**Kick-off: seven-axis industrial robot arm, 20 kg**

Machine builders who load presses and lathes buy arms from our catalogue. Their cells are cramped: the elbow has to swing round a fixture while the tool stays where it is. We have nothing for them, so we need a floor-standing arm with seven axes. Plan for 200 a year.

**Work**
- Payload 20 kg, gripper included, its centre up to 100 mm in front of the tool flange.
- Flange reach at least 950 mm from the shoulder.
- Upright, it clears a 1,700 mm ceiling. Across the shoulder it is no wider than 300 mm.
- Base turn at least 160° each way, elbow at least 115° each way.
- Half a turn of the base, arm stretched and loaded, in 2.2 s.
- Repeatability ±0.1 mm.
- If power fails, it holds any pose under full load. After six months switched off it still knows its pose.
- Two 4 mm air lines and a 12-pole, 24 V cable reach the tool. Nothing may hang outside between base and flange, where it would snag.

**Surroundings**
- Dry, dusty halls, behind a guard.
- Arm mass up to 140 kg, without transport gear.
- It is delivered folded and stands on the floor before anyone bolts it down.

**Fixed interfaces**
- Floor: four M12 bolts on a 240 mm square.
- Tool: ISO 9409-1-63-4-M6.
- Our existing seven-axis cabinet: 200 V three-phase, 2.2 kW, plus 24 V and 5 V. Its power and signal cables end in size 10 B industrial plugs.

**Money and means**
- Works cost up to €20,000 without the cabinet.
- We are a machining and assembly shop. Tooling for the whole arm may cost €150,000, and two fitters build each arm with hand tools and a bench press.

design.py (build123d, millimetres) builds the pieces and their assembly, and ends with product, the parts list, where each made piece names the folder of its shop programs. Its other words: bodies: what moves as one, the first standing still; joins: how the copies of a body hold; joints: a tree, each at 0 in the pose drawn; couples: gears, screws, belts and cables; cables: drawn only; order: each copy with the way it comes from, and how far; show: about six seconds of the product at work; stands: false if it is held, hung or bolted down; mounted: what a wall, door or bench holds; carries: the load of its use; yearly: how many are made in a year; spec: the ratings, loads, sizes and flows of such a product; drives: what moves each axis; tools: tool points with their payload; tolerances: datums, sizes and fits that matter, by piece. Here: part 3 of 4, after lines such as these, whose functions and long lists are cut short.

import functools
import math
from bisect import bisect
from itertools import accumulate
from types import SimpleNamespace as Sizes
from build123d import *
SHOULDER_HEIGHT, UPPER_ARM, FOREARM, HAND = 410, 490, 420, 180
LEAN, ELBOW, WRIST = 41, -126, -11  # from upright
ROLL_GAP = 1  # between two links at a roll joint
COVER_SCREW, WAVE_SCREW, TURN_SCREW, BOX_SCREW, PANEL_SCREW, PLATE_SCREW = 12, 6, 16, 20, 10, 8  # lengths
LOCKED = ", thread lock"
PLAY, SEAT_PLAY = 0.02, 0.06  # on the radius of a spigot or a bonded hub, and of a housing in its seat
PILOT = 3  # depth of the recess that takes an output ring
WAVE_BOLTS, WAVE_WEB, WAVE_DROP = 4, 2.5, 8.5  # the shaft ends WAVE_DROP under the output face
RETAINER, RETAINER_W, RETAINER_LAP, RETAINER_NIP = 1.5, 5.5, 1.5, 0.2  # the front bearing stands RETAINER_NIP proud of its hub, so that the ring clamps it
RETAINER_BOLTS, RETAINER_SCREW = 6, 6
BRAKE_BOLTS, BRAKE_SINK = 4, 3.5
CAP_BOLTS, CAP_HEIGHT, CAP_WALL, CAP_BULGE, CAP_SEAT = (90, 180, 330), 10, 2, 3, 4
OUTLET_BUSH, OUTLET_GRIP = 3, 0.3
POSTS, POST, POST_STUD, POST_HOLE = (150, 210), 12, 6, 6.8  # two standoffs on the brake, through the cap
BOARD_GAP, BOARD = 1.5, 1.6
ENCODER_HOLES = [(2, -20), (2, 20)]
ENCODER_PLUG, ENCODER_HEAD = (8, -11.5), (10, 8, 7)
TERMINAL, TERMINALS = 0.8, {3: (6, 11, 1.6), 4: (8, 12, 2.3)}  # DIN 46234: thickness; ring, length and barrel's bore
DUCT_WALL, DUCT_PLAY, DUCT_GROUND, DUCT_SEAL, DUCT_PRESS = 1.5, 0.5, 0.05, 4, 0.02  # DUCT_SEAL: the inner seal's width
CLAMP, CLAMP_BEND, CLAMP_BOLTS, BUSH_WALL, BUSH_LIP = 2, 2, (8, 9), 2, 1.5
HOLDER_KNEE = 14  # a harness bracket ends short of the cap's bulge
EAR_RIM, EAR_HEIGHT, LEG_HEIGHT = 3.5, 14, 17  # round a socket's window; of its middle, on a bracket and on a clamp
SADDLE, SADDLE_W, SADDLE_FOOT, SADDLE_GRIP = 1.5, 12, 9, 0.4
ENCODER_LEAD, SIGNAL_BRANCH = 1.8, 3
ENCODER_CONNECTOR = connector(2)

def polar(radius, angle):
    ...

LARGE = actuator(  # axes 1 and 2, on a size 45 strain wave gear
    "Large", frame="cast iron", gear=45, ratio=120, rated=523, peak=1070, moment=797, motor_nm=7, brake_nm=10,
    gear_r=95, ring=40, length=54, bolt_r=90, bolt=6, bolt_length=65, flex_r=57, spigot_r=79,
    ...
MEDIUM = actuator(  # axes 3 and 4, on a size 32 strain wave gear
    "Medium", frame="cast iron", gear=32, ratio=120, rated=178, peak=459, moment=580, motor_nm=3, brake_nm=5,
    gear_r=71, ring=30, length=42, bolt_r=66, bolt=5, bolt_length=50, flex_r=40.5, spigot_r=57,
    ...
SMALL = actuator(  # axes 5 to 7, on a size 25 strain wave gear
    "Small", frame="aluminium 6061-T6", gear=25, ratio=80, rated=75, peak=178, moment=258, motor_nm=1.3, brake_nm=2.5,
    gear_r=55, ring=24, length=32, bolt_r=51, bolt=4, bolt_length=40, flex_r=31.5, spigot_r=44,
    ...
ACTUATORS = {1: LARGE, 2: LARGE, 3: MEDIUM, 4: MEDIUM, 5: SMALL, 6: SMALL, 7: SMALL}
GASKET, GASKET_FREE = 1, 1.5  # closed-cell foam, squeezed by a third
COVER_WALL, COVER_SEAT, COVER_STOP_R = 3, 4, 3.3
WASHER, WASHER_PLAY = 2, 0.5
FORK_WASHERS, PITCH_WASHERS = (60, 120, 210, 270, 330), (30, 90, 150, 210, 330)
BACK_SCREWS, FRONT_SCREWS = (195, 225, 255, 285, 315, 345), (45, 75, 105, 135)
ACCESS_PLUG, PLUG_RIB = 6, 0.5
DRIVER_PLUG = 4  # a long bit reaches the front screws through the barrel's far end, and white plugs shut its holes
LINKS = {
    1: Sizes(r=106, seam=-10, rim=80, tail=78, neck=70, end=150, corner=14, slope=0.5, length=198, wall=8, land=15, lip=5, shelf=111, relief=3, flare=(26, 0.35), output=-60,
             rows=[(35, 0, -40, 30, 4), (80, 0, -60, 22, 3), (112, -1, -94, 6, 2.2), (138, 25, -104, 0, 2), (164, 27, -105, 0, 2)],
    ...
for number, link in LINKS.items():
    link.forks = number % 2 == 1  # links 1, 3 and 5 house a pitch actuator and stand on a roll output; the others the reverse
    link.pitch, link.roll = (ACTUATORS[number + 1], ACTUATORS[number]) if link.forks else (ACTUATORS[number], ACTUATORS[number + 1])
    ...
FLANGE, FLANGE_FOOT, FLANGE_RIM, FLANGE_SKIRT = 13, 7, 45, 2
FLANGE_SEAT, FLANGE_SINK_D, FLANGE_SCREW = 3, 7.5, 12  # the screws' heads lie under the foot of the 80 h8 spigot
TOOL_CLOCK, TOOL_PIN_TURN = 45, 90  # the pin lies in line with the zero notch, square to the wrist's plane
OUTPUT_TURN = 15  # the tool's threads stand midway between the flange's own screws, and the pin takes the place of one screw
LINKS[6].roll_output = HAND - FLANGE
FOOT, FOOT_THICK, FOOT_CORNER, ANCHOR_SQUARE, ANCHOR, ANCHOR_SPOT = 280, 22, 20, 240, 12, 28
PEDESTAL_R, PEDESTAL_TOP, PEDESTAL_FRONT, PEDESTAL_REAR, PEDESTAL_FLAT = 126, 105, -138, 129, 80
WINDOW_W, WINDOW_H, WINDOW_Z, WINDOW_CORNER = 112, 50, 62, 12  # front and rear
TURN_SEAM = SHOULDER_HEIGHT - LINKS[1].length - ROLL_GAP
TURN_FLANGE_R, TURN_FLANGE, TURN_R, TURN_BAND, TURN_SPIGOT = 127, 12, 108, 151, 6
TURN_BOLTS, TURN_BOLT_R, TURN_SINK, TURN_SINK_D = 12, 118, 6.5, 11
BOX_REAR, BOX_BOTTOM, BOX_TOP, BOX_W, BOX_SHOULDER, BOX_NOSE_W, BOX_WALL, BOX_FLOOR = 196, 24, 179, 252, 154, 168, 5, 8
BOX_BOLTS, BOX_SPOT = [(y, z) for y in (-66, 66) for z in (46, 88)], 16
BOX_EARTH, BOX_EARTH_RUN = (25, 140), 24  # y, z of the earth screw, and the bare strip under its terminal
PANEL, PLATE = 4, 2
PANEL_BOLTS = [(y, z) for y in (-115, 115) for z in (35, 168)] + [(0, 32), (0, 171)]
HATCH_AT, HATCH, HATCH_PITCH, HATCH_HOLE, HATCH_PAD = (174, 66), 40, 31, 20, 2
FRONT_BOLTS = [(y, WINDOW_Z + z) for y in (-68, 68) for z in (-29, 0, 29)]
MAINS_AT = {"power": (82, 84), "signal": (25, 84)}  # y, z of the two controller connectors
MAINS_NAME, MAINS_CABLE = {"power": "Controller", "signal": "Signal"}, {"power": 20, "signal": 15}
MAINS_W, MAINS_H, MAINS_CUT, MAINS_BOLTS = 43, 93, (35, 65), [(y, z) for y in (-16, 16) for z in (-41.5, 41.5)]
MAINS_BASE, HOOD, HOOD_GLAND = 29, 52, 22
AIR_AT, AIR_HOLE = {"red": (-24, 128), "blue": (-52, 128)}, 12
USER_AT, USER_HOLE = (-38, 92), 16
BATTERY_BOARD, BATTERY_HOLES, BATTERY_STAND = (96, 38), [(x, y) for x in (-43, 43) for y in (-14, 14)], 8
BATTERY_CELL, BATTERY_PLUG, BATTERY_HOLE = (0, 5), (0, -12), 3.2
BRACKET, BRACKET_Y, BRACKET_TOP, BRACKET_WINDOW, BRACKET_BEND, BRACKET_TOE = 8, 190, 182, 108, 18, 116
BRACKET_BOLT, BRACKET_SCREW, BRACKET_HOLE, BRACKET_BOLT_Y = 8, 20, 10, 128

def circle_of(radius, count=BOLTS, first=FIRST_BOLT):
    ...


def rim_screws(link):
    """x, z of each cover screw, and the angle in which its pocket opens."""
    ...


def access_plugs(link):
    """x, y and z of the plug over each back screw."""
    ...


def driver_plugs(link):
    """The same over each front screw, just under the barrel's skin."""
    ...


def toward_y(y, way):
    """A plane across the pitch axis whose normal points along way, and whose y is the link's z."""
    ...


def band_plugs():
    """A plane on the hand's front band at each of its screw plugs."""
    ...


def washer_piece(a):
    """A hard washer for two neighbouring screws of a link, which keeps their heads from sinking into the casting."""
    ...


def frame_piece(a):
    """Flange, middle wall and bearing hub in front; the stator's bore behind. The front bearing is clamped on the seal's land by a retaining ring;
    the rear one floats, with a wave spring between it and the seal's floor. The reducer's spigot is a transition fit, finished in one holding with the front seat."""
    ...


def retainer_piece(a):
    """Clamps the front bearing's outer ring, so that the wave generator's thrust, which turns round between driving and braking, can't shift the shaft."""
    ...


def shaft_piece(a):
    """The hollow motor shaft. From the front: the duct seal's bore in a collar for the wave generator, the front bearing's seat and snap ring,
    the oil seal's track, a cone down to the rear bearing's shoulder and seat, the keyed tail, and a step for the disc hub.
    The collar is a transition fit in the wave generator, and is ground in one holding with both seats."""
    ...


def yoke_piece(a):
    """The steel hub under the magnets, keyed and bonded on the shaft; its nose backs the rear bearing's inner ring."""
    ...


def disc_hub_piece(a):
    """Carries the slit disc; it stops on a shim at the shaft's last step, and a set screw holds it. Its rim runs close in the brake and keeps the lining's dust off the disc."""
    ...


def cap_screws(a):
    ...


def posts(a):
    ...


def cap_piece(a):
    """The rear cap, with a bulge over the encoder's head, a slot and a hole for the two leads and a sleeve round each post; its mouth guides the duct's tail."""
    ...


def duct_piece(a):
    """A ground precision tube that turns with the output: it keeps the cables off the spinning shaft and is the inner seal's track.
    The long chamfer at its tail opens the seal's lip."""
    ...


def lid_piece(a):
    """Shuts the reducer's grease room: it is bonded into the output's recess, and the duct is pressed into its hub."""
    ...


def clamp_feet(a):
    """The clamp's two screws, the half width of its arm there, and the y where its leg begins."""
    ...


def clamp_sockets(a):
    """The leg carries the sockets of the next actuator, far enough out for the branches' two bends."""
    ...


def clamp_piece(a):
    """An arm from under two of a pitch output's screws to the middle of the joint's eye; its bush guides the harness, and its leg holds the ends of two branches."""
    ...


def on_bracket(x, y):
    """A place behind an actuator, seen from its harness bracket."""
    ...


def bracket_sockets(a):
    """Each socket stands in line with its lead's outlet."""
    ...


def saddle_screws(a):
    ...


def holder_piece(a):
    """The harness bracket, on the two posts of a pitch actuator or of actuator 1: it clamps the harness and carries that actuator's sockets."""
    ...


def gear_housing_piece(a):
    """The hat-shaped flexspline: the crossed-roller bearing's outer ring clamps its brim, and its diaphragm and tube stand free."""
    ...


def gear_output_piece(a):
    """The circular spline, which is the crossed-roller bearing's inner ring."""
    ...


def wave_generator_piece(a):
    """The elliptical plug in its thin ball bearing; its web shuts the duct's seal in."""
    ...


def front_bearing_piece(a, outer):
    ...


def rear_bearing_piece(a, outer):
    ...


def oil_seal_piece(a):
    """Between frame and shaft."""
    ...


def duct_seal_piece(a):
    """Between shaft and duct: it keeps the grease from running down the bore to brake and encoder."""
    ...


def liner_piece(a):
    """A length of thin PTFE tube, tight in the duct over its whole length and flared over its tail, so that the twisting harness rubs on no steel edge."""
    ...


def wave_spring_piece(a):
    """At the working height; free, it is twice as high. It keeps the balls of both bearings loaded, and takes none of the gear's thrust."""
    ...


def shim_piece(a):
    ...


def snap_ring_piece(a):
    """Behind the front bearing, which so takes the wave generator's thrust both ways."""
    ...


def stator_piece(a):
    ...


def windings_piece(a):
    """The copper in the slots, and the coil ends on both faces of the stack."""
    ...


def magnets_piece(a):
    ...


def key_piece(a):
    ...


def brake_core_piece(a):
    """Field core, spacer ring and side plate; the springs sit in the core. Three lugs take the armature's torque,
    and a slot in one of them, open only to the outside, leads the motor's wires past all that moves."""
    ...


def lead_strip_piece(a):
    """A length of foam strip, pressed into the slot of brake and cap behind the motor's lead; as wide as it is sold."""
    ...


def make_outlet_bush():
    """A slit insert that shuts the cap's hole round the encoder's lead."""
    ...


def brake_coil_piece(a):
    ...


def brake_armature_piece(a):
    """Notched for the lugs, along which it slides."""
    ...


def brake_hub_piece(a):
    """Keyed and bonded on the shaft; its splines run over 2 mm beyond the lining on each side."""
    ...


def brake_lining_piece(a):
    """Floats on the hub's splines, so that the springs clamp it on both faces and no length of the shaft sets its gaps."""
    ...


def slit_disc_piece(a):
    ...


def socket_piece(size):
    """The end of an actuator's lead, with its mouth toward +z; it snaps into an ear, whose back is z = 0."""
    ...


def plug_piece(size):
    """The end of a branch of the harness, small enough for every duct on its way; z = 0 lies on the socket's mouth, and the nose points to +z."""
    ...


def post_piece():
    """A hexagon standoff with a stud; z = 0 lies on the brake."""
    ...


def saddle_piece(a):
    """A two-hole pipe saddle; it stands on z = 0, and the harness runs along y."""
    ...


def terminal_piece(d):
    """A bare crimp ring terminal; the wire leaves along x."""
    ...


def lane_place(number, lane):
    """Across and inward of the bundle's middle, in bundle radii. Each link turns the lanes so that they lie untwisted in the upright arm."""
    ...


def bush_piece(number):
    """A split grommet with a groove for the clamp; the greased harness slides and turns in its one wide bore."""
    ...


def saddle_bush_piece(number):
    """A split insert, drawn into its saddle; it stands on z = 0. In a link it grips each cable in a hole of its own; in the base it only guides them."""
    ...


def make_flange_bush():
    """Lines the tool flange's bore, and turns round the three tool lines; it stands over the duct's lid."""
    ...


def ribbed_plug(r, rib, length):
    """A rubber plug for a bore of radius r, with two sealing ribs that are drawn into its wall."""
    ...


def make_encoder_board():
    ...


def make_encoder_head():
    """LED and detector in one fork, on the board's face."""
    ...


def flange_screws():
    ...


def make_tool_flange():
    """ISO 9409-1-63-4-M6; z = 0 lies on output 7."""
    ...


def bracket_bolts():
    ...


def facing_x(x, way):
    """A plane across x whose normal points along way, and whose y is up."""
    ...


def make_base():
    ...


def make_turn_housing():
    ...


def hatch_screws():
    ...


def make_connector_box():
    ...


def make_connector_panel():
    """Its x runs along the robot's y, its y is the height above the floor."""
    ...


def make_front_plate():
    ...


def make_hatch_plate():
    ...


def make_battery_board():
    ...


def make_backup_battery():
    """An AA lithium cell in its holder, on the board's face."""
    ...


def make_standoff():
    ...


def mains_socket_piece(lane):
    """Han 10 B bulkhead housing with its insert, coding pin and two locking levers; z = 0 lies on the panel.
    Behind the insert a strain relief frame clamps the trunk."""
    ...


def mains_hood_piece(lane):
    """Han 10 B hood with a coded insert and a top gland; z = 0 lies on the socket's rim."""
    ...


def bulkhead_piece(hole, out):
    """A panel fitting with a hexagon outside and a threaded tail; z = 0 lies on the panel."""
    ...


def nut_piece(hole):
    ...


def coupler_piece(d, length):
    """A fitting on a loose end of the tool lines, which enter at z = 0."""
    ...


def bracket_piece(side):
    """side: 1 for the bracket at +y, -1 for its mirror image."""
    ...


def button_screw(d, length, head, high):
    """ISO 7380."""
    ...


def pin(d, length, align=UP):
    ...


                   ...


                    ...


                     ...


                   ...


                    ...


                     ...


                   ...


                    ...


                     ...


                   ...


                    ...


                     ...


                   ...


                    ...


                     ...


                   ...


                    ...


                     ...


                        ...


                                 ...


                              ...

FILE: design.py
def make_large_shaft(): return shaft_piece(LARGE)
def make_large_yoke(): return yoke_piece(LARGE)
def make_large_disc_hub(): return disc_hub_piece(LARGE)
def make_large_rear_cap(): return cap_piece(LARGE)
def make_large_duct(): return duct_piece(LARGE)
def make_large_duct_lid(): return lid_piece(LARGE)
def make_large_harness_clamp(): return clamp_piece(LARGE)
def make_large_harness_bracket(): return holder_piece(LARGE)
def make_medium_frame(): return frame_piece(MEDIUM)
def make_medium_retaining_ring(): return retainer_piece(MEDIUM)
def make_medium_link_washer(): return washer_piece(MEDIUM)
def make_medium_shaft(): return shaft_piece(MEDIUM)
def make_medium_yoke(): return yoke_piece(MEDIUM)
def make_medium_disc_hub(): return disc_hub_piece(MEDIUM)
def make_medium_rear_cap(): return cap_piece(MEDIUM)
def make_medium_duct(): return duct_piece(MEDIUM)
def make_medium_duct_lid(): return lid_piece(MEDIUM)
def make_medium_harness_clamp(): return clamp_piece(MEDIUM)
def make_medium_harness_bracket(): return holder_piece(MEDIUM)
def make_small_frame(): return frame_piece(SMALL)
def make_small_retaining_ring(): return retainer_piece(SMALL)
def make_small_link_washer(): return washer_piece(SMALL)
def make_small_shaft(): return shaft_piece(SMALL)
def make_small_yoke(): return yoke_piece(SMALL)
def make_small_disc_hub(): return disc_hub_piece(SMALL)
def make_small_rear_cap(): return cap_piece(SMALL)
def make_small_duct(): return duct_piece(SMALL)
def make_small_duct_lid(): return lid_piece(SMALL)
def make_small_harness_clamp(): return clamp_piece(SMALL)
def make_small_harness_bracket(): return holder_piece(SMALL)
def make_far_bracket(): return bracket_piece(1)
def make_near_bracket(): return bracket_piece(-1)


# ================================================================ Where everything stands
SHOULDER_AT = Pos(0, 0, SHOULDER_HEIGHT)
UPPER_AT = SHOULDER_AT * Rot(0, LEAN, 0)
ELBOW_AT = UPPER_AT * Pos(0, 0, UPPER_ARM)
FORE_AT = ELBOW_AT * Rot(0, ELBOW, 0)
WRIST_AT = FORE_AT * Pos(0, 0, FOREARM)
HAND_AT = WRIST_AT * Rot(0, WRIST, 0)
LINK_AT = {1: SHOULDER_AT * Rot(180, 0, 0), 2: UPPER_AT, 3: ELBOW_AT * Rot(0, 180, 0), 4: FORE_AT * Rot(0, 0, 180), 5: WRIST_AT * Rot(180, 0, 0), 6: HAND_AT}
FLANGE_AT = HAND_AT * Pos(0, 0, HAND - FLANGE) * Rot(0, 0, 180)
PANEL_AT = Location(facing_x(BOX_REAR, 1))
FRONT_AT = Location(facing_x(PEDESTAL_FRONT, -1))
BATTERY_AT = FRONT_AT * Pos(0, WINDOW_Z, -BATTERY_STAND) * Rot(0, 180, 0)
FLIP = Rot(180, 0, 0)

ACTUATOR_AT = {1: Pos(0, 0, TURN_SEAM + ROLL_GAP + PILOT - LARGE.length) * Rot(0, 0, 180)}  # an actuator with a bracket has its -x toward the arriving harness
OUTPUT_AT = {7: FLANGE_AT * Rot(0, 0, TOOL_PIN_TURN + OUTPUT_TURN + 90)}  # z = 0 on the output face, the dowel toward -y
for number, link in LINKS.items():
    if link.forks:
        ACTUATOR_AT[number + 1] = LINK_AT[number] * Location(toward_y(link.output + link.pitch.length, -1)) * Rot(0, 0, -90)
        OUTPUT_AT[number] = LINK_AT[number] * Pos(0, 0, link.roll_output) * FLIP
    else:
        ACTUATOR_AT[number + 1] = LINK_AT[number] * Pos(0, 0, link.roll_output - link.roll.length)
        OUTPUT_AT[number] = LINK_AT[number] * Location(toward_y(link.output, -1)) * FLIP

# The base and each link carry the harness on one sheet, with the sockets of the actuator that they house:
# a bracket on that actuator for axes 1, 2, 4 and 6, a clamp on the pitch output for axes 3, 5 and 7.
BRACKETED, SHEET_AT, SOCKET_AT = (1, 2, 4, 6), {}, {}
for axis, a in ACTUATORS.items():
    if axis in BRACKETED:
        SHEET_AT[axis] = ACTUATOR_AT[axis] * Pos(0, 0, a.core - POST) * Rot(0, 0, 90) * Rot(0, 180, 0)
        knee, height, sockets = HOLDER_KNEE, EAR_HEIGHT, bracket_sockets(a)
    else:
        pitch = ACTUATORS[axis - 1]
        SHEET_AT[axis] = OUTPUT_AT[axis - 1] * Pos(0, 0, pitch.floor)
        knee, height, sockets = clamp_feet(pitch)[2], LEG_HEIGHT, clamp_sockets(pitch)
    SOCKET_AT[axis] = {lane: (SHEET_AT[axis] * Location(toward_y(knee - CLAMP_BEND - CLAMP, 1)) * Pos(-x, height), size) for lane, (x, size) in zip(MAINS_AT, sockets)}

BODIES = ["base", *(f"link {number}" for number in LINKS), "flange"]
AXES = [  # name, range each way from upright, angle as it stands, degrees a second, a point on the axis, direction there
    ("base turn", 180, 0, 130, SHOULDER_AT, (0, 0, 1)), ("shoulder", 110, LEAN, 130, SHOULDER_AT, (0, 1, 0)),
    ("arm roll", 170, 0, 170, UPPER_AT, (0, 0, 1)), ("elbow", 130, ELBOW, 170, ELBOW_AT, (0, 1, 0)),
    ("forearm roll", 180, 0, 200, FORE_AT, (0, 0, 1)), ("wrist pitch", 110, WRIST, 200, WRIST_AT, (0, 1, 0)),
    ("flange roll", 180, 0, 400, HAND_AT, (0, 0, 1))]


def point(at, *xyz):
    return [round(v, 4) for v in (at * Pos(*xyz)).position]


def heading(at, *xyz):
    return [round(v, 6) for v in (at * Pos(*xyz)).position - at.position]


COPIES, MEMBERS, JOINS = {}, {body: [] for body in BODIES + [f"rotor {axis}" for axis in ACTUATORS]}, []


def copy_of(piece, at, body):
    COPIES.setdefault(piece, []).append(at)
    MEMBERS[body].append(name := f"{piece}-{len(COPIES[piece])}")
    return name


def step(copies, at, travel, way=(0, 0, 1)):
    return {"put": copies, "from": heading(at, *way), "travel": travel}


def screws(d, length, at, places, body, travel=40, lock=LOCKED):
    """Drives a set of screws whose heads bear on z = 0 of at."""
    return step([copy_of(f"Screw M{d}x{length}{lock}", at * Pos(x, y, 0), body) for x, y in places], at, length + travel)


def earth_at(axis):
    """The face under an earth terminal, with x along its wire; axis 0 is the connector box."""
    if not axis:
        return Location(facing_x(PEDESTAL_REAR + BOX_FLOOR, 1)) * Location(BOX_EARTH, -90)
    a = ACTUATORS[axis]
    return ACTUATOR_AT[axis] * Location(Plane(origin=(*a.earth_at, a.core), x_dir=Vector(a.lead_at) - Vector(a.earth_at), z_dir=(0, 0, -1)))


def earth_steps(axis, d, length, body):
    at = earth_at(axis)
    return [step([copy_of(f"Earth terminal M{d}", at, body)], at, 80), screws(d, length, at * Pos(0, 0, TERMINAL), [(0, 0)], body, 80)]


def motor_steps(axis):
    """Builds the motor half of an actuator on the bench. The front bearing is warmed and slides on to its seat before the shaft meets the frame;
    the shaft then slips into the warmed frame, its cone opening the seal, and the rear bearing is pressed up to its shoulder by its inner ring. No force crosses the balls.
    The shim takes up all lengths between shaft and read head; 0.25 of the disc's gap of 0.5 is left for its own step, the bearing's end play, wobble and heat."""
    a, at, fixed, rotor = ACTUATORS[axis], ACTUATOR_AT[axis], BODIES[axis - 1], f"rotor {axis}"
    far, back = 2 * (a.length - a.rear), (0, 0, -1)

    def put(piece, body, z=0):
        return copy_of(f"{a.name} {piece}", at * Pos(0, 0, z), body)

    frame, shaft, yoke, hub = put("frame", fixed), put("shaft", rotor), put("yoke", rotor), put("disc hub", rotor)
    bearings = [[put(f"{name} outer ring", fixed, z), put(f"{name} inner ring", rotor, z)] for name, z in (("rear bearing", a.lip), ("bearing", a.front_z))]
    brake, cap, strip = put("brake core", fixed), put("rear cap", fixed), put("lead strip", fixed)
    outlet = copy_of("Outlet bush", at * Pos(*a.outlet_at, a.rear + CAP_WALL - OUTLET_BUSH), fixed)
    seal, duct_seal = put("oil seal", fixed, a.seal_z), put("duct seal", rotor, a.shaft_end - DUCT_SEAL)
    stator, magnets, brake_hub, disc = put("motor stator", fixed), put("motor rotor", rotor), put("brake hub", rotor), put("encoder disc", rotor)
    key = copy_of(f"{a.name} key", at * Pos(a.tail_r - a.key_depth, 0, a.key_z), rotor)
    set_screw = copy_of(f"Set screw M3x4{LOCKED}", at * Pos(a.end_r - PLAY + 4, 0, a.set_screw_z) * Rot(0, 90, 0), rotor)
    board_at = at * Pos(0, -a.disc_r, a.core - BOARD_GAP) * Rot(0, 0, -90) * FLIP
    board, head = copy_of("Encoder board", board_at, fixed), copy_of("Encoder head", board_at * Pos(0, 0, BOARD), fixed)
    JOINS.extend([inner, shaft, "press"] for outer, inner in bearings)
    JOINS.extend([[seal, frame, "press"], [duct_seal, shaft, "press"], [stator, frame, "glue"], [yoke, shaft, "glue"], [brake_hub, shaft, "glue"],
                  [magnets, yoke, "glue"], [disc, hub, "glue"], [head, board, "solder"], [strip, brake, "glue"], [outlet, cap, "press"]])
    rear = lambda z: at * Pos(0, 0, z) * FLIP
    return [
        {"put": [frame]}, step([seal], at, far),
        {"group": f"shaft {axis}", "steps": [{"put": [shaft]}, step(bearings[1], at, far, back), step([put("snap ring", rotor)], at, far, back), step([duct_seal], at, 20)]},
        step([f"@shaft {axis}"], at, far), step([put("retaining ring", fixed, a.clip_z)], at, far),
        step([copy_of(f"Button screw M2.5x{RETAINER_SCREW}{LOCKED}", at * Pos(x, y, a.clip_z + RETAINER), fixed) for x, y in a.retainer_bolts], at, far),
        step([put("wave spring", fixed, a.spring_z)], at, far, back), step(bearings[0], at, far, back),
        {"put": [key], "path": [heading(at, a.key_depth + 1, 0, 0), heading(at, 0, 0, -far)]},
        step([yoke], at, far, back), step([stator, put("motor windings", fixed), magnets], at, far, back),
        step([brake, put("brake coil", fixed), put("brake armature", fixed), put("brake lining", rotor), brake_hub], at, far, back),
        screws(3, a.brake_bolt_length, rear(a.core + BRAKE_SINK), circle_of(a.brake_bolt_r, BRAKE_BOLTS, 45), fixed), *earth_steps(axis, 3, 5, fixed),
        step([put("shim", rotor)], at, far, back), step([hub], at, far, back), step([set_screw], at, far, (1, 0, 0)), step([disc], at, far, back),
        {"group": f"encoder {axis}", "steps": [{"put": [board]}, step([head], board_at, 20)]}, step([f"@encoder {axis}"], at, far, (0, -1, 0)),
        screws(2.5, 6, board_at * Pos(0, 0, BOARD), ENCODER_HOLES, fixed),
        *([step([copy_of("Bracket post", at * Pos(x, y, a.core) * FLIP, fixed) for x, y in posts(a)], at, far, back)] if axis in BRACKETED else []),
        step([cap], at, far, back), screws(3, 8, rear(a.core - CAP_SEAT), [(x, -y) for x, y in cap_screws(a)], fixed),
        step([outlet], at, 20, back), step([strip], at, 30, (*polar(1, a.lead_turn), 0))]


def connector_steps(axis, sheet):
    """Snaps an actuator's two sockets into their ears, and latches the harness's plugs in them."""
    a, body, steps = ACTUATORS[axis], BODIES[axis - 1], []
    for name, (at, size) in zip((a.name, "Encoder"), SOCKET_AT[axis].values()):
        socket, plug = copy_of(f"{name} socket", at, body), copy_of(f"{name} harness plug", at * Pos(0, 0, size.half) * Rot(0, 180, 0), body)
        JOINS.extend([[socket, sheet, "snap"], [plug, socket, "snap"]])
        steps += [{"put": [copy], "path": [heading(at, 0, 0, along), heading(at, 0, 100, 0)]} for copy, along in ((socket, -size.half - 0.5), (plug, size.nose))]
    return steps

def bracket_steps(axis):
    """The harness bracket goes on its posts, and the saddle over the harness."""
    a, at, body = ACTUATORS[axis], SHEET_AT[axis], BODIES[axis - 1]
    bracket, top = copy_of(f"{a.name} harness bracket", at, body), at * Pos(0, 0, CLAMP)
    return [step([bracket], at, 100), screws(3, 6, top, [on_bracket(x, y) for x, y in posts(a)], body, 100),
            *(step([copy_of(piece, top * Pos(0, a.saddle_at), body)], at, 100) for piece in (f"Harness bush {axis - 1}", f"{a.name} harness saddle")),
            screws(3, 5, top * Pos(0, 0, SADDLE), saddle_screws(a), body, 100), *connector_steps(axis, bracket)]


def actuator_steps(axis):
    """Puts the motor half into its link, and the reducer and the duct on it. Actuator 1 takes its bracket and the harness on the bench.
    The wave generator is turned under a dial gauge on the reducer, and must run within 0.025 of its centre before the lid goes on."""
    a, at, fixed, moving, rotor = ACTUATORS[axis], ACTUATOR_AT[axis], BODIES[axis - 1], BODIES[axis], f"rotor {axis}"
    out, far = OUTPUT_AT[axis], a.length - a.rear + 130
    gear = [copy_of(f"{a.name} reducer flexspline", at, fixed), copy_of(f"{a.name} reducer output", out * Pos(0, 0, -a.length), moving),
            copy_of(f"{a.name} wave generator", at, rotor)]
    lid, duct, liner = (copy_of(f"{a.name} {piece}", out * Pos(0, 0, -a.length), moving) for piece in ("duct lid", "duct", "duct liner"))
    JOINS.extend([[duct, lid, "press"], [liner, duct, "press"], [lid, gear[1], "glue"]])
    motor = motor_steps(axis)
    wiring = bracket_steps(axis) if axis in BRACKETED else connector_steps(axis, f"{ACTUATORS[axis - 1].name} harness clamp-1")
    bench, in_place = (wiring, []) if axis == 1 else ([], wiring)
    return [{"group": f"motor {axis}", "steps": motor + bench}, step([f"@motor {axis}"], at, far), step(gear, at, far),
            screws(a.bolt, a.bolt_length, at * Pos(0, 0, a.ring), circle_of(a.bolt_r), fixed, 130),
            screws(3, WAVE_SCREW, at * Pos(0, 0, a.shaft_end + WAVE_WEB), circle_of(a.wave_bolt_r, WAVE_BOLTS, 45), rotor, 130),
            {"group": f"duct {axis}", "steps": [{"put": [lid]}, step([duct], at, 20, (0, 0, -1)), step([liner], at, far, (0, 0, -1))]}, step([f"@duct {axis}"], at, far), *in_place]


def dowel_steps(axis, piece, at, travel):
    """Presses the dowel into a link or the flange on the bench, so that no force crosses the reducer, and sets both on the output."""
    a, out, body = ACTUATORS[axis], OUTPUT_AT[axis], BODIES[axis]
    driven, dowel = copy_of(piece, at, body), copy_of(f"{a.name} dowel", out * Pos(0, -a.out_bolt_r, -a.dowel_length / 2), body)
    JOINS.append([dowel, driven, "press"])
    return [{"group": body, "steps": [{"put": [driven]}, step([dowel], out, 130, (0, 0, -1))]}, step([f"@{body}"], out, travel)]


def link_steps(number):
    """Bolts a link to the output under it. On a pitch output the harness clamp takes the place of one washer."""
    link, a, out, at, body = LINKS[number], ACTUATORS[number], OUTPUT_AT[number], LINK_AT[number], BODIES[number]
    seat, name, down = out * Pos(0, 0, a.floor), f"Screw M{a.out_bolt}x{a.out_bolt_length}{LOCKED}", (0, 0, -1)
    steps = dowel_steps(number, f"Link {number}", at, 150)
    if not link.forks:
        clamp, bush = copy_of(f"{a.name} harness clamp", seat, body), copy_of(f"Harness bush {number}", seat, body)
        washers = [copy_of(f"{a.name} link washer", seat * Rot(0, 0, turn), body) for turn in PITCH_WASHERS]
        bolts = [copy_of(name, seat * Pos(x, y, CLAMP if k in CLAMP_BOLTS else WASHER), body) for k, (x, y) in enumerate(link.bolts)]
        return steps + [step(washers, out, 100), {"group": f"clamp {number}", "steps": [{"put": [clamp]}, step([bush], seat, 20)]}, step([f"@clamp {number}"], out, 100), step(bolts, out, 100)]
    # A forked link's screws are driven before its pitch actuator goes in. The back ones pass straight through their holes; the front ones and the washers are set in through the window.
    window = link.end - link.land - 7 - link.roll_output + a.floor
    for turn in FORK_WASHERS:
        steps.append({"put": [copy_of(f"{a.name} link washer", seat * Rot(0, 0, -turn), body)],
                      "path": [heading(at, 0, 0, -5), heading(at, *polar(-a.out_bolt_r, turn), 0), heading(at, 0, 0, window + 5), heading(at, 0, 200, 0)]})
    bolts = [copy_of(name, seat * Pos(x, -y, WASHER), body) for x, y in link.bolts]
    for bolt, (x, y) in zip(bolts, link.bolts[:len(FRONT_SCREWS)]):
        steps.append({"put": [bolt], "path": [heading(at, 0, 0, -a.out_bolt_length - 1), heading(at, -x / 2, 0.65 * a.out_bolt_r - y, 0),
                                              heading(at, 0, 0, window + WASHER), heading(at, 0, 150, 0)]})
    back = [copy_of(f"Access plug {link.access}", at * Pos(place), body) for place in access_plugs(link)]
    front = [copy_of(f"Driver plug {link.driver}", at * Pos(place), body) for place in driver_plugs(link)]
    JOINS.extend([plug, f"Link {number}-1", "press"] for plug in back + front)
    return steps + [step(bolts[len(FRONT_SCREWS):], at, link.length + link.r, down), step(back, at, link.length + link.r, down), step(front, at, 40, down)]


def cover_steps(number):
    link, at, body = LINKS[number], LINK_AT[number], BODIES[number]
    rim = at * Location(toward_y(link.rim, 1))
    port = link.port and at * Location(facing_x(link.port[0] - 1, 1)) * Pos(0, link.port[1])
    plug = [step([copy_of(f"Screw plug{LOCKED}", port, body)], port, 30)] if link.port else []
    plug += [step([copy_of(f"Band plug{LOCKED}", at * place * Pos(0, 0, -0.3), body)], at * place, 30) for place in band_plugs() if number == 6]
    return [*plug, step([copy_of(f"Gasket {number}", rim, body)], rim, 60), step([copy_of(f"Cover {number}", at * Pos(0, link.rim + GASKET, 0), body)], rim, 80),
            screws(4, COVER_SCREW, rim * Pos(0, 0, GASKET + COVER_SEAT), [(x, z) for x, z, turn in rim_screws(link)], body, lock="")]  # thread lock would crack the cover


def base_steps():
    here, top, outside = Location(), Pos(0, 0, BOX_TOP + HATCH_PAD), PANEL_AT * Pos(0, 0, PANEL)
    put = lambda piece, at=here: copy_of(piece, at, "base")
    panel = [{"put": [put("Connector panel", PANEL_AT)]}]
    for lane, (y, z) in MAINS_AT.items():
        panel += [step([put(f"{MAINS_NAME[lane]} socket", outside * Pos(y, z))], outside, 40), screws(4, 8, outside * Pos(y, z, 4), MAINS_BOLTS, "base", 60)]
    for name, (y, z) in [*(("Air inlet", place) for place in AIR_AT.values()), ("Tool line socket", USER_AT)]:
        panel += [step([put(name, outside * Pos(y, z))], outside, 40), step([put(f"{name} nut", PANEL_AT * Pos(y, z, -4))], outside, 40, (0, 0, -1))]
    board, battery = put("Battery board", BATTERY_AT), put("Backup battery", BATTERY_AT * Pos(*BATTERY_CELL, BOARD))
    JOINS.append([battery, board, "solder"])  # the holder is soldered, and the cell clips into it
    behind = FRONT_AT * Pos(0, WINDOW_Z, 0)
    front = [{"put": [put("Front plate", FRONT_AT)]}, step([put("Standoff", behind * Pos(x, y, -BATTERY_STAND)) for x, y in BATTERY_HOLES], BATTERY_AT, 20),
             screws(3, 5, behind * Pos(0, 0, PLATE), BATTERY_HOLES, "base"), step([board], BATTERY_AT, 20),
             screws(3, 5, BATTERY_AT * Pos(0, 0, BOARD), BATTERY_HOLES, "base"), step([battery], BATTERY_AT, 30)]
    return [
        {"put": [put("Base")]},
        step([put("Turn housing")], here, 100), screws(6, TURN_SCREW, Pos(0, 0, PEDESTAL_TOP + TURN_FLANGE - TURN_SINK), circle_of(TURN_BOLT_R, TURN_BOLTS, 180 / TURN_BOLTS), "base", 120),
        step([put("Connector box")], PANEL_AT, 100), screws(6, BOX_SCREW, Location(facing_x(PEDESTAL_REAR + BOX_FLOOR, 1)), BOX_BOLTS, "base", 80),
        *earth_steps(0, 4, 8, "base"),
        step([put("Hatch plate", top * Pos(*HATCH_AT))], here, 60), screws(4, PLATE_SCREW, top * Pos(0, 0, PLATE), hatch_screws(), "base", lock=""),
        {"group": "panel", "steps": panel}, step(["@panel"], PANEL_AT, 60), screws(4, PANEL_SCREW, outside, PANEL_BOLTS, "base", 120, lock=""),
        {"group": "battery", "steps": front}, step(["@battery"], FRONT_AT, 60), screws(4, PLATE_SCREW, FRONT_AT * Pos(0, 0, PLATE), FRONT_BOLTS, "base", lock="")]


def last_steps():
    """The flange's bush, the controller's two plugs, and the brackets, which come off again before the arm works."""
    here, outside, bush = Location(), PANEL_AT * Pos(0, 0, PANEL + MAINS_BASE), copy_of("Flange bush", FLANGE_AT, "flange")
    hoods = [copy_of(f"{MAINS_NAME[lane]} plug", outside * Pos(y, z), "base") for lane, (y, z) in MAINS_AT.items()]
    JOINS.extend([[bush, "Tool flange-1", "press"], *([hood, hood.replace("plug", "socket"), "snap"] for hood in hoods)])  # the levers swing over the pegs
    return [step([bush], FLANGE_AT, 30), step(hoods, outside, 40),
            step([copy_of("Near bracket", here, "base")], here, 100, (0, -1, 0)), step([copy_of("Far bracket", here, "base")], here, 100, (0, 1, 0)),
            *({"put": [copy_of(f"Screw M{BRACKET_BOLT}x{BRACKET_SCREW}", Pos(x, y, FOOT_THICK + BRACKET), "base")], "path": [[0, 0, 40], [0, math.copysign(40, y), 0], [0, 0, 200]]}
              for x, y in bracket_bolts())]


ORDER = base_steps()
for number in LINKS:
    ORDER += actuator_steps(number) + link_steps(number)
ORDER += actuator_steps(7) + dowel_steps(7, "Tool flange", FLANGE_AT, 40) + [screws(4, FLANGE_SCREW, FLANGE_AT * Pos(0, 0, FLANGE_SEAT), flange_screws(), "flange")]
for number in LINKS:
    ORDER += cover_steps(number)
ORDER += last_steps()


# ================================================================ Harness inside the arm
# One harness runs from the panel to the hand without a splice; it is made and tested on a board, and drawn through the ducts with its plugs on.
# A trunk is a loose bundle of single ETFE cores, 1.8 across at most, in a greased braided sleeve, and so is the tool cable; each is drawn as one round cable
# Only the panel's connectors and the saddles in links 1, 3 and 5 grip it. In the base, on the pitch outputs and in the flange it slides and turns in wide bushes,
# so that a pitch joint and the roll joint after it share one free length. The tool lines are tied on the tool, behind their loose ends.
# The free lengths are 530 on axis 1, 720 on axes 2 and 3, 710 on 4 and 5, and 670 or more for the tool lines on 6 and 7. At the end of its range axis 1 twists its length
# by 340 degrees a metre, any other axis by 270 at most, and a pitch joint its branches by 300 to 390; two joints of one length, both at their ends, give 435.
# At each saddle or bush one actuator's motor branch and encoder branch leave it, and end in plugs with a strain relief; after a bush they first run a slack loop.
POWER = {1: 13, 2: 12, 3: 10, 4: 9, 5: 8, 6: 7, 7: 5.5}  # diameter of the trunk up to each actuator's branch
SIGNAL = {1: 7, 2: 6, 3: 6, 4: 5, 5: 5, 6: 4, 7: 4}
TOOL_LINE = 4
LANES = {"power": (0.45, 0.6), "signal": (-0.75, 0.6), "red": (-0.85, -0.55), "tool": (0, -0.95), "blue": (0.85, -0.55)}  # across the bundle, in bundle radii
LANE_TURN = {0: 90, 3: 180, 4: 180}
TOOL_LINES = {"red": "#a01820 plastic", "blue": "#1c2f66 plastic", "tool": "black rubber"}
EARTH = "#7fae22 plastic"
SECTION_BEND = {1: 44, 2: 36, 3: 32, 4: 29, 5: 25, 6: 21}  # radius of the bundle's bends in each body
SECTION_TURN = {1: 118, 2: 68, 3: 166, 4: 110, 5: 105}  # z where the bundle leaves the room under the cover
UNDER_CAP = {3: 17, 5: 16, 7: 5}  # how far behind a roll actuator the bundle turns into its duct
FAR_SIDE = 0.27  # in bundle radii: a bundle that bends into a duct lies against its far side
BRANCH_BEND, ENCODER_BEND, ENCODER_UNDER = 10, 6, 6.3  # of an encoder's branch and of its lead, which passes the cap's bulge
SLACK, CROSSING = 34, 6  # how far a branch's loop reaches past the pitch axis, and how far one branch rises to cross another
TOOL_LANES = {"red": (-3, -5), "blue": (-3, 0), "tool": (-2, 5)}  # y of each line in the last duct, and how it spreads outside
TOOL_LOOP = [(22, 0), (26, 62), (-2, 134), (-50, 212), (-92, 176), (-64, 130), (-40, 122)]  # the loose ends: along the tool's axis, and down from it


def rounded_path(corners, radius, most=30):
    """Points and directions along a flat polyline whose corners are rounded."""
    corners = [Vector(*corner) for corner in corners]
    path = [(corners[0], (corners[1] - corners[0]).normalized())]
    for before, corner, after in zip(corners, corners[1:], corners[2:]):
        into, out = (corner - before).normalized(), (after - corner).normalized()
        turn = math.degrees(math.atan2(into.cross(out).Z, into.dot(out)))
        start = corner - into * radius * math.tan(math.radians(abs(turn)) / 2)
        centre = start + into.rotate(Axis.Z, math.copysign(90, turn)) * radius
        count = math.ceil(abs(turn) / most)
        arc = [(centre + (start - centre).rotate(Axis.Z, turn * k / count), into.rotate(Axis.Z, turn * k / count)) for k in range(count + 1)]
        path += arc[(start - path[-1][0]).dot(into) < 3:]
    return path + [(corners[-1], (corners[-1] - corners[-2]).normalized())] * ((corners[-1] - path[-1][0]).dot(path[-1][1]) > 3)


def lane_points(body, at, path, lane, spread):
    """One lane of a bundle that follows a path in the y-z plane of at; spread gives the bundle's radius at each point."""
    across, inward = lane_place(BODIES.index(body), lane)
    return [[body, point(at, across * r, p.X + inward * r * t.Y, p.Y - inward * r * t.X), heading(at, 0, t.X, t.Y)] for (p, t), r in zip(path, spread)]


def into_duct(axis, lane):
    """Behind an actuator, from its saddle or from the link's side, round into the duct."""
    a, bend, far_side = ACTUATORS[axis], SECTION_BEND[axis if axis % 2 else axis - 1], -FAR_SIDE * ACTUATORS[axis].bundle
    start, level = (a.saddle_at - SADDLE_W / 2 - 2, a.core - POST - CLAMP - a.saddle_r) if axis in BRACKETED else (far_side + bend, a.rear - UNDER_CAP[axis])
    path = rounded_path([(start, level), (far_side, level), (far_side, level + bend + 4)], bend)
    at = ACTUATOR_AT[axis] * Rot(0, 0, 90 * (axis in BRACKETED))
    middle = lane_points(BODIES[axis - 1], at * Rot(0, 0, -ELBOW / 2), [(Vector(0, 0), Vector(0, 1))], lane, [a.bundle])
    return lane_points(BODIES[axis - 1], at, path, lane, [a.bundle] * len(path)) + middle * (axis == 4)


def bush_exit(number, lane):
    """Where a lane leaves the clamp on a pitch output."""
    a, (across, inward) = ACTUATORS[number], lane_place(number, lane)
    return Vector(across * a.bundle, LINKS[number].output + a.floor + CLAMP + BUSH_LIP, -inward * a.bundle)


def through_link(number, lane):
    """In a forked link from the roll duct to the saddle, in the others from the clamp to the back of the roll actuator."""
    link, first, second, bend = LINKS[number], ACTUATORS[number], ACTUATORS[number + 1], SECTION_BEND[number]
    if link.forks:
        top = link.output + second.length - second.core + POST + CLAMP + second.saddle_r
        corners = [(0, link.roll_output + 4), (0, SECTION_TURN[number]), (top, SECTION_TURN[number]), (top, second.saddle_at - SADDLE_W / 2 - 2)]
    else:
        start, under = bush_exit(number, lane).Y, link.roll_output - second.length + second.rear - UNDER_CAP[number + 1]
        end = SECTION_BEND[number + 1] - FAR_SIDE * second.bundle
        corners = [(start, 0), (start + bend, 0), (start + bend, SECTION_TURN[number]), (end + 0.8 * bend, under), (end, under)]
    path = rounded_path(corners, bend)
    spread = [first.bundle + (second.bundle - first.bundle) * min(max(k - 1, 0) / (len(path) - 4), 1) for k in range(len(path))]
    return lane_points(BODIES[number], LINK_AT[number], path, lane, spread)


def twisting_length(number, lane):
    """From the saddle or bush of one link, through the actuator, to that of the next."""
    way = into_duct(number, lane) if number in BRACKETED else through_link(number - 1, lane)[:-1] + into_duct(number, lane)
    if LINKS[number].forks:
        return way + through_link(number, lane)
    end = bush_exit(number, lane)
    return way + bent(BODIES[number], LINK_AT[number], [(end.X, LINKS[number].output - 4, end.Z), end], 0)


def bent(body, at, corners, radius):
    """A cable through corners in space, each rounded."""
    corners = [Vector(*corner) for corner in corners]
    path = [(corners[0], (corners[1] - corners[0]).normalized())]
    for before, corner, after in zip(corners, corners[1:], corners[2:]):
        into, out = (corner - before).normalized(), (after - corner).normalized()
        half = math.radians(into.get_angle(out)) / 2
        middle = corner + (out - into).normalized() * radius * (1 / math.cos(half) - 1)
        arc = [(corner - into * radius * math.tan(half), into), (middle, (into + out).normalized()), (corner + out * radius * math.tan(half), out)]
        path += arc[(arc[0][0] - path[-1][0]).dot(into) < 1.5:]
    path = path[:len(path) - ((corners[-1] - path[-1][0]).dot(path[-1][1]) < 1.5)] + [(corners[-1], (corners[-1] - corners[-2]).normalized())]
    return [[body, point(at, *p), heading(at, *t)] for p, t in path]


def local(at, world):
    return (at.inverse() * Pos(*world)).position


def jog(body, at, start, end, way):
    """The widest S bend between two points where a cable runs the same way."""
    start, end, way = Vector(*start), Vector(*end), Vector(*way)
    run = end - start
    lead = way * run.dot(run) / (4 * run.dot(way))
    return bent(body, at, [start, start + lead, end - lead, end], run.dot(run) / (4 * run.cross(way).length))


def through_base(lane):
    """From the panel through both windows to the saddle of actuator 1. The signal trunk dips under the power trunk, the tool lines pass beside them."""
    end, (y, z) = Vector(*into_duct(1, lane)[0][1]), {**MAINS_AT, **AIR_AT, "tool": USER_AT}[lane]
    start = Vector(BOX_REAR - 8 - (lane not in MAINS_AT), y, z + {"power": -22, "signal": -2}.get(lane, 0))
    first, last, radius = {"power": (19, 46, 40), "signal": (12, 80, 22)}.get(lane, (10, 76, 14))
    return bent("base", Location(), [start, start - Vector(first, 0, 0), end + Vector(last, 0, 0), end], radius)


def through_hand(lane):
    """In link 6 only the tool lines go on, over the clamp's leg and into the last duct."""
    a, start, (x, y, z) = SMALL, bush_exit(6, lane), hand_lane(lane)
    top, under = start.Y + 20, LINKS[6].roll_output - a.length + a.rear - UNDER_CAP[7]
    return bent("link 6", HAND_AT, [start, (x, top, start.Z), (x, top, 50), (x, 30, under), (x, y, under), (x, y, under + 20)], 15)


def hand_lane(lane):
    return bush_exit(6, lane).X, TOOL_LANES[lane][0], -10


def loose_end(lane):
    """The tool lines leave the flange's bore and hang under it."""
    share, (x, y, z), spread = {"red": 1, "blue": 0.86, "tool": 0.74}[lane], hand_lane(lane), TOOL_LANES[lane][1]
    corners = [(x, y, z), *((x - down * share, y + spread * min(k, 3), FLANGE + x * (k < 2) + along * (share if k > 1 else 1)) for k, (along, down) in enumerate(TOOL_LOOP))]
    return bent("flange", HAND_AT * Pos(0, 0, HAND - FLANGE), corners, 16)


def cable(d, finish, through):
    return {"d": d, "finish": finish, "through": through}


def branch(axis, lane):
    """From a saddle or bush to the back of an actuator's plug. Where the lanes are turned, a branch first crosses to its plug's side."""
    at, size = SOCKET_AT[axis][lane]
    sheet, body, radius = SHEET_AT[axis], BODIES[axis - 1], 3 * ACTUATORS[axis].lead if lane == "power" else BRANCH_BEND
    end = local(sheet, point(at, 0, 0, size.half + size.nose))
    if axis in BRACKETED:
        start = local(sheet, into_duct(axis, lane)[0][1])
        if axis != 4:
            return jog(body, sheet, start, end, (0, -1, 0))
        y, z = start.Y - {"power": 38, "signal": 12}[lane], start.Z + CROSSING + 3
        return bent(body, sheet, [start, (start.X, y + 8, start.Z), (start.X / 2, y - 8, z + 2), (end.X, end.Y + 14, end.Z), end], radius)
    start = local(sheet, point(LINK_AT[axis - 1], *bush_exit(axis - 1, lane)))
    if start.X * end.X > 0:
        return bent(body, sheet, [start, (start.X, start.Y, end.Z), (start.X, SLACK + start.Y, end.Z), (end.X, SLACK + start.Y, end.Z), end], radius)
    z = end.Z + CROSSING * (lane == "signal")
    loop = [(start.X, start.Y, z), (-end.X, start.Y, z), (-end.X, SLACK, z), (end.X, SLACK, z)]
    return bent(body, sheet, [start, *loop, *[(end.X, end.Y + 24, z), (end.X, end.Y + 8, end.Z)] * (lane == "signal"), end], radius)


def actuator_leads(axis):
    """The motor's lead, whose sleeve takes in the brake's and the earth wire under the cap, and the encoder's; each ends in its socket."""
    a, at, body = ACTUATORS[axis], ACTUATOR_AT[axis], BODIES[axis - 1]
    motor_end, encoder_end = (local(at, point(place, 0, 0, -size.half)) for place, size in SOCKET_AT[axis].values())
    level, (x, y), windings = a.core - 2, a.outlet_at, (*a.lead_at, a.frame_end + 1)
    encoder = [(-ENCODER_PLUG[1], y, level - 2), (x, y, level - 2)]
    if axis in BRACKETED:
        motor = bent(body, at, [windings, (*a.lead_at, motor_end.Z), motor_end], 3 * a.lead)
        encoder += [(x, y, encoder_end.Z), encoder_end]
    else:
        motor = bent(body, at, [windings, (*a.lead_at, a.rear)], 0)[:1] + jog(body, at, (*a.lead_at, a.rear), motor_end, (0, 0, -1))
        under = a.rear - ENCODER_UNDER
        encoder += [(x, y, under), (0, y + 2, under), (-a.duct_r - 8, -a.duct_r / 2, under), (-a.duct_r - 12, a.lead_r - 10, under), encoder_end + Vector(0, 0, 9), encoder_end]
    earth = [local(at, point(earth_at(axis), TERMINALS[3][1], 0, 1.65)), (*a.lead_at, a.core - 1.65)]
    coil = polar(a.lead_r, a.lead_turn + math.degrees(10 / a.lead_r))
    return [cable(a.lead, "orange rubber", motor), cable(ENCODER_LEAD, "grey rubber", bent(body, at, encoder, ENCODER_BEND)), cable(2, EARTH, bent(body, at, earth, 0)),
            cable(2, "yellow rubber", bent(body, at, [(*coil, a.core), (*coil, level - 4), (*a.lead_at, level - 4)], ENCODER_BEND))]


CABLES = []
for lane, sizes, finish in (("power", POWER, "black rubber"), ("signal", SIGNAL, "grey rubber")):
    CABLES.append(cable(sizes[1], finish, through_base(lane)))
    CABLES += [cable(sizes[number + 1], finish, twisting_length(number, lane)) for number in LINKS]
    CABLES += [cable(a.lead if lane == "power" else SIGNAL_BRANCH, finish, branch(axis, lane)) for axis, a in ACTUATORS.items()]
for lane, finish in TOOL_LINES.items():
    way = through_base(lane)
    for number in LINKS:
        way += twisting_length(number, lane)[1:]
    CABLES.append(cable(TOOL_LINE, finish, way + through_hand(lane)[1:] + loose_end(lane)))
    body, end, onward = CABLES[-1]["through"][-1]
    end_at = Location(Plane(origin=end, z_dir=onward))
    ORDER.append(step([copy_of("Tool plug" if lane == "tool" else "Air coupler", end_at, "flange")], end_at, 5, (0, 1, 0)))
for axis in ACTUATORS:
    CABLES += actuator_leads(axis)
FIRST_PLUG = Vector(*point(SOCKET_AT[1]["signal"][0], 0, 0, ENCODER_CONNECTOR.half + ENCODER_CONNECTOR.nose)) + Vector(0, 2.5, 0)
CABLES.append(cable(3, "red rubber", bent("base", Location(), [  # the backup battery joins the signal trunk at the first encoder plug
    point(BATTERY_AT, *BATTERY_PLUG, BOARD + 4), (-90, 0, 44), (-50, 30, 30), (30, 62, 30), FIRST_PLUG + Vector(16, 0, 0), FIRST_PLUG], 10)))
EARTH_TIP, EARTH_PIN = Vector(*point(earth_at(0), TERMINALS[4][1], 0, 2)), Vector(BOX_REAR - 8, MAINS_AT["power"][0], MAINS_AT["power"][1] + 26)
CABLES.append(cable(3, EARTH, bent("base", Location(), [EARTH_TIP, EARTH_TIP - Vector(0, 0, 12), EARTH_PIN - Vector(14, 0, 0), EARTH_PIN], 10)))
for lane, (y, z) in MAINS_AT.items():  # to the controller
    x, d = BOX_REAR + PANEL + MAINS_BASE + HOOD + HOOD_GLAND, MAINS_CABLE[lane]
    CABLES.append(cable(d, "black rubber", bent("base", Location(), [(x, y, z), (x + 70, y, z), (x + 210, y - 30, d / 2 + 0.5), (x + 300, y - 60, d / 2 + 0.5)], 120)))


# ================================================================ The assembly
def placed(piece, shape):
    return [at * shape for at in COPIES[piece]]


if __name__ == "__main__":
    assembly = Compound(children=[
        *placed("Connector panel", make_connector_panel()),  # Connector panel
        *placed("Controller socket", mains_socket_piece("power")),  # Controller socket
        *placed("Signal socket", mains_socket_piece("signal")),  # Signal socket
        *placed("Air inlet", bulkhead_piece(AIR_HOLE, 14)),  # Air inlet
        *placed("Air inlet nut", nut_piece(AIR_HOLE)),  # Air inlet nut
        *placed("Tool line socket", bulkhead_piece(USER_HOLE, 20)),  # Tool line socket
        *placed("Tool line socket nut", nut_piece(USER_HOLE)),  # Tool line socket nut
        *placed("Battery board", make_battery_board()),  # Battery board
        *placed("Backup battery", make_backup_battery()),  # Backup battery
        *placed("Front plate", make_front_plate()),  # Front plate
        *placed("Standoff", make_standoff()),  # Standoff
        *placed("Base", make_base()),  # Base
        *placed("Turn housing", make_turn_housing()),  # Turn housing
        *placed("Connector box", make_connector_box()),  # Connector box
        *placed("Earth terminal M4", terminal_piece(4)),  # Earth terminal M4
        *placed("Hatch plate", make_hatch_plate()),  # Hatch plate
        *placed("Encoder board", make_encoder_board()),  # Encoder board
        *placed("Encoder head", make_encoder_head()),  # Encoder head
        *placed("Earth terminal M3", terminal_piece(3)),  # Earth terminal M3
        *placed("Encoder socket", socket_piece(ENCODER_CONNECTOR)),  # Encoder socket
        *placed("Encoder harness plug", plug_piece(ENCODER_CONNECTOR)),  # Encoder harness plug
        *placed("Outlet bush", make_outlet_bush()),  # Outlet bush
        *placed("Button screw M2.5x6, thread lock", button_screw(2.5, RETAINER_SCREW, 4.7, 1.4)),  # Button screw M2.5x6, thread lock
        *placed("Bracket post", post_piece()),  # Bracket post
        *placed("Harness bush 0", saddle_bush_piece(0)),  # Harness bush 0
        *placed("Harness bush 1", saddle_bush_piece(1)),  # Harness bush 1
        *placed("Link 1", make_link_1()),  # Link 1
        *placed("Access plug 14", ribbed_plug(LINKS[1].access / 2, PLUG_RIB, ACCESS_PLUG)),  # Access plug 14
        *placed("Driver plug 8", ribbed_plug(LINKS[1].driver / 2, PLUG_RIB, DRIVER_PLUG)),  # Driver plug 8
        *placed("Access plug 10", ribbed_plug(LINKS[3].access / 2, PLUG_RIB, ACCESS_PLUG)),  # Access plug 10
        *placed("Access plug 8", ribbed_plug(LINKS[5].access / 2, PLUG_RIB, ACCESS_PLUG)),  # Access plug 8
        *placed("Driver plug 6", ribbed_plug(LINKS[3].driver / 2, PLUG_RIB, DRIVER_PLUG)),  # Driver plug 6
        *placed("Harness bush 2", bush_piece(2)),  # Harness bush 2
        *placed("Link 2", make_link_2()),  # Link 2
        *placed("Harness bush 3", saddle_bush_piece(3)),  # Harness bush 3
        *placed("Link 3", make_link_3()),  # Link 3
        *placed("Harness bush 4", bush_piece(4)),  # Harness bush 4
        *placed("Link 4", make_link_4()),  # Link 4
        *placed("Harness bush 5", saddle_bush_piece(5)),  # Harness bush 5
        *placed("Link 5", make_link_5()),  # Link 5
        *placed("Harness bush 6", bush_piece(6)),  # Harness bush 6
        *placed("Link 6", make_link_6()),  # Link 6
        *placed("Tool flange", make_tool_flange()),  # Tool flange
        *placed("Gasket 1", make_gasket_1()),  # Gasket 1
        *placed("Cover 1", make_cover_1()),  # Cover 1
        *placed("Gasket 2", make_gasket_2()),  # Gasket 2
        *placed("Cover 2", make_cover_2()),  # Cover 2
        *placed("Gasket 3", make_gasket_3()),  # Gasket 3
        *placed("Cover 3", make_cover_3()),  # Cover 3
        *placed("Gasket 4", make_gasket_4()),  # Gasket 4
        *placed("Cover 4", make_cover_4()),  # Cover 4
        *placed("Gasket 5", make_gasket_5()),  # Gasket 5
        *placed("Cover 5", make_cover_5()),  # Cover 5
        *placed("Gasket 6", make_gasket_6()),  # Gasket 6
        *placed("Cover 6", make_cover_6()),  # Cover 6
        *placed("Flange bush", make_flange_bush()),  # Flange bush
        *placed("Controller plug", mains_hood_piece("power")),  # Controller plug
        *placed("Signal plug", mains_hood_piece("signal")),  # Signal plug
        *placed("Near bracket", make_near_bracket()),  # Near bracket
        *placed("Far bracket", make_far_bracket()),  # Far bracket
        *placed("Air coupler", coupler_piece(9, 26)),  # Air coupler
        *placed("Tool plug", coupler_piece(11, 32)),  # Tool plug
        *placed("Large reducer flexspline", gear_housing_piece(LARGE)),  # Large reducer flexspline
        *placed("Large reducer output", gear_output_piece(LARGE)),  # Large reducer output
        *placed("Large wave generator", wave_generator_piece(LARGE)),  # Large wave generator
        *placed("Large dowel", pin(LARGE.dowel, LARGE.dowel_length)),  # Large dowel
        *placed("Large frame", make_large_frame()),  # Large frame
        *placed("Large shaft", make_large_shaft()),  # Large shaft
        *placed("Large yoke", make_large_yoke()),  # Large yoke
        *placed("Large disc hub", make_large_disc_hub()),  # Large disc hub
        *placed("Large bearing outer ring", front_bearing_piece(LARGE, True)),  # Large bearing outer ring
        *placed("Large bearing inner ring", front_bearing_piece(LARGE, False)),  # Large bearing inner ring
        *placed("Large oil seal", oil_seal_piece(LARGE)),  # Large oil seal
        *placed("Large duct seal", duct_seal_piece(LARGE)),  # Large duct seal
        *placed("Large wave spring", wave_spring_piece(LARGE)),  # Large wave spring
        *placed("Large motor stator", stator_piece(LARGE)),  # Large motor stator
        *placed("Large motor rotor", magnets_piece(LARGE)),  # Large motor rotor
        *placed("Large encoder disc", slit_disc_piece(LARGE)),  # Large encoder disc
        *placed("Large rear cap", make_large_rear_cap()),  # Large rear cap
        *placed("Large key", key_piece(LARGE)),  # Large key
        *placed("Large socket", socket_piece(LARGE.connector)),  # Large socket
        *placed("Large harness plug", plug_piece(LARGE.connector)),  # Large harness plug
        *placed("Large retaining ring", make_large_retaining_ring()),  # Large retaining ring
        *placed("Large rear bearing outer ring", rear_bearing_piece(LARGE, True)),  # Large rear bearing outer ring
        *placed("Large rear bearing inner ring", rear_bearing_piece(LARGE, False)),  # Large rear bearing inner ring
        *placed("Large shim", shim_piece(LARGE)),  # Large shim
        *placed("Large lead strip", lead_strip_piece(LARGE)),  # Large lead strip
        *placed("Large link washer", make_large_link_washer()),  # Large link washer
        *placed("Large motor windings", windings_piece(LARGE)),  # Large motor windings
        *placed("Large brake core", brake_core_piece(LARGE)),  # Large brake core
        *placed("Large brake coil", brake_coil_piece(LARGE)),  # Large brake coil
        *placed("Large brake armature", brake_armature_piece(LARGE)),  # Large brake armature
        *placed("Large brake lining", brake_lining_piece(LARGE)),  # Large brake lining
        *placed("Large brake hub", brake_hub_piece(LARGE)),  # Large brake hub
        *placed("Large snap ring", snap_ring_piece(LARGE)),  # Large snap ring
        *placed("Large duct", make_large_duct()),  # Large duct
        *placed("Large duct lid", make_large_duct_lid()),  # Large duct lid
        *placed("Large duct liner", liner_piece(LARGE)),  # Large duct liner
        *placed("Large harness clamp", make_large_harness_clamp()),  # Large harness clamp
        *placed("Large harness bracket", make_large_harness_bracket()),  # Large harness bracket
        *placed("Large harness saddle", saddle_piece(LARGE)),  # Large harness saddle
        *placed("Medium reducer flexspline", gear_housing_piece(MEDIUM)),  # Medium reducer flexspline
        *placed("Medium reducer output", gear_output_piece(MEDIUM)),  # Medium reducer output
        *placed("Medium wave generator", wave_generator_piece(MEDIUM)),  # Medium wave generator
        *placed("Medium dowel", pin(MEDIUM.dowel, MEDIUM.dowel_length)),  # Medium dowel
        *placed("Medium frame", make_medium_frame()),  # Medium frame
        *placed("Medium shaft", make_medium_shaft()),  # Medium shaft
        *placed("Medium yoke", make_medium_yoke()),  # Medium yoke
        *placed("Medium disc hub", make_medium_disc_hub()),  # Medium disc hub

        *placed("Medium bearing outer ring", front_bearing_piece(MEDIUM, True)),  # Medium bearing outer ring
        *placed("Medium bearing inner ring", front_bearing_piece(MEDIUM, False)),  # Medium bearing inner ring
        *placed("Medium oil seal", oil_seal_piece(MEDIUM)),  # Medium oil seal
        *placed("Medium duct seal", duct_seal_piece(MEDIUM)),  # Medium duct seal
        *placed("Medium wave spring", wave_spring_piece(MEDIUM)),  # Medium wave spring
        *placed("Medium motor stator", stator_piece(MEDIUM)),  # Medium motor stator
        *placed("Medium motor rotor", magnets_piece(MEDIUM)),  # Medium motor rotor
        *placed("Medium encoder disc", slit_disc_piece(MEDIUM)),  # Medium encoder disc
        *placed("Medium rear cap", make_medium_rear_cap()),  # Medium rear cap
        *placed("Medium key", key_piece(MEDIUM)),  # Medium key
        *placed("Medium socket", socket_piece(MEDIUM.connector)),  # Medium socket
        *placed("Medium harness plug", plug_piece(MEDIUM.connector)),  # Medium harness plug
        *placed("Medium retaining ring", make_medium_retaining_ring()),  # Medium retaining ring
        *placed("Medium rear bearing outer ring", rear_bearing_piece(MEDIUM, True)),  # Medium rear bearing outer ring
        *placed("Medium rear bearing inner ring", rear_bearing_piece(MEDIUM, False)),  # Medium rear bearing inner ring
        *placed("Medium shim", shim_piece(MEDIUM)),  # Medium shim
        *placed("Medium lead strip", lead_strip_piece(MEDIUM)),  # Medium lead strip
        *placed("Medium link washer", make_medium_link_washer()),  # Medium link washer
        *placed("Medium motor windings", windings_piece(MEDIUM)),  # Medium motor windings
        *placed("Medium brake core", brake_core_piece(MEDIUM)),  # Medium brake core
        *placed("Medium brake coil", brake_coil_piece(MEDIUM)),  # Medium brake coil
        *placed("Medium brake armature", brake_armature_piece(MEDIUM)),  # Medium brake armature
        *placed("Medium brake lining", brake_lining_piece(MEDIUM)),  # Medium brake lining
        *placed("Medium brake hub", brake_hub_piece(MEDIUM)),  # Medium brake hub
        *placed("Medium snap ring", snap_ring_piece(MEDIUM)),  # Medium snap ring
        *placed("Medium duct", make_medium_duct()),  # Medium duct
        *placed("Medium duct lid", make_medium_duct_lid()),  # Medium duct lid
        *placed("Medium duct liner", liner_piece(MEDIUM)),  # Medium duct liner
        *placed("Medium harness clamp", make_medium_harness_clamp()),  # Medium harness clamp
        *placed("Medium harness bracket", make_medium_harness_bracket()),  # Medium harness bracket
        *placed("Medium harness saddle", saddle_piece(MEDIUM)),  # Medium harness saddle
        *placed("Small reducer flexspline", gear_housing_piece(SMALL)),  # Small reducer flexspline
        *placed("Small reducer output", gear_output_piece(SMALL)),  # Small reducer output
        *placed("Small wave generator", wave_generator_piece(SMALL)),  # Small wave generator
        *placed("Small dowel", pin(SMALL.dowel, SMALL.dowel_length)),  # Small dowel
        *placed("Small frame", make_small_frame()),  # Small frame
        *placed("Small shaft", make_small_shaft()),  # Small shaft
        *placed("Small yoke", make_small_yoke()),  # Small yoke
        *placed("Small disc hub", make_small_disc_hub()),  # Small disc hub
        *placed("Small bearing outer ring", front_bearing_piece(SMALL, True)),  # Small bearing outer ring
        *placed("Small bearing inner ring", front_bearing_piece(SMALL, False)),  # Small bearing inner ring
        *placed("Small oil seal", oil_seal_piece(SMALL)),  # Small oil seal
        *placed("Small duct seal", duct_seal_piece(SMALL)),  # Small duct seal
        *placed("Small wave spring", wave_spring_piece(SMALL)),  # Small wave spring
        *placed("Small motor stator", stator_piece(SMALL)),  # Small motor stator
        *placed("Small motor rotor", magnets_piece(SMALL)),  # Small motor rotor
        *placed("Small encoder disc", slit_disc_piece(SMALL)),  # Small encoder disc
        *placed("Small rear cap", make_small_rear_cap()),  # Small rear cap
        *placed("Small key", key_piece(SMALL)),  # Small key
        *placed("Small socket", socket_piece(SMALL.connector)),  # Small socket
        *placed("Small harness plug", plug_piece(SMALL.connector)),  # Small harness plug
        *placed("Small retaining ring", make_small_retaining_ring()),  # Small retaining ring
        *placed("Small rear bearing outer ring", rear_bearing_piece(SMALL, True)),  # Small rear bearing outer ring
        *placed("Small rear bearing inner ring", rear_bearing_piece(SMALL, False)),  # Small rear bearing inner ring
        *placed("Small shim", shim_piece(SMALL)),  # Small shim
        *placed("Small lead strip", lead_strip_piece(SMALL)),  # Small lead strip
        *placed("Small link washer", make_small_link_washer()),  # Small link washer
        *placed("Small motor windings", windings_piece(SMALL)),  # Small motor windings
        *placed("Small brake core", brake_core_piece(SMALL)),  # Small brake core
        *placed("Small brake coil", brake_coil_piece(SMALL)),  # Small brake coil
        *placed("Small brake armature", brake_armature_piece(SMALL)),  # Small brake armature
        *placed("Small brake lining", brake_lining_piece(SMALL)),  # Small brake lining
        *placed("Small brake hub", brake_hub_piece(SMALL)),  # Small brake hub
        *placed("Small snap ring", snap_ring_piece(SMALL)),  # Small snap ring
        *placed("Small duct", make_small_duct()),  # Small duct
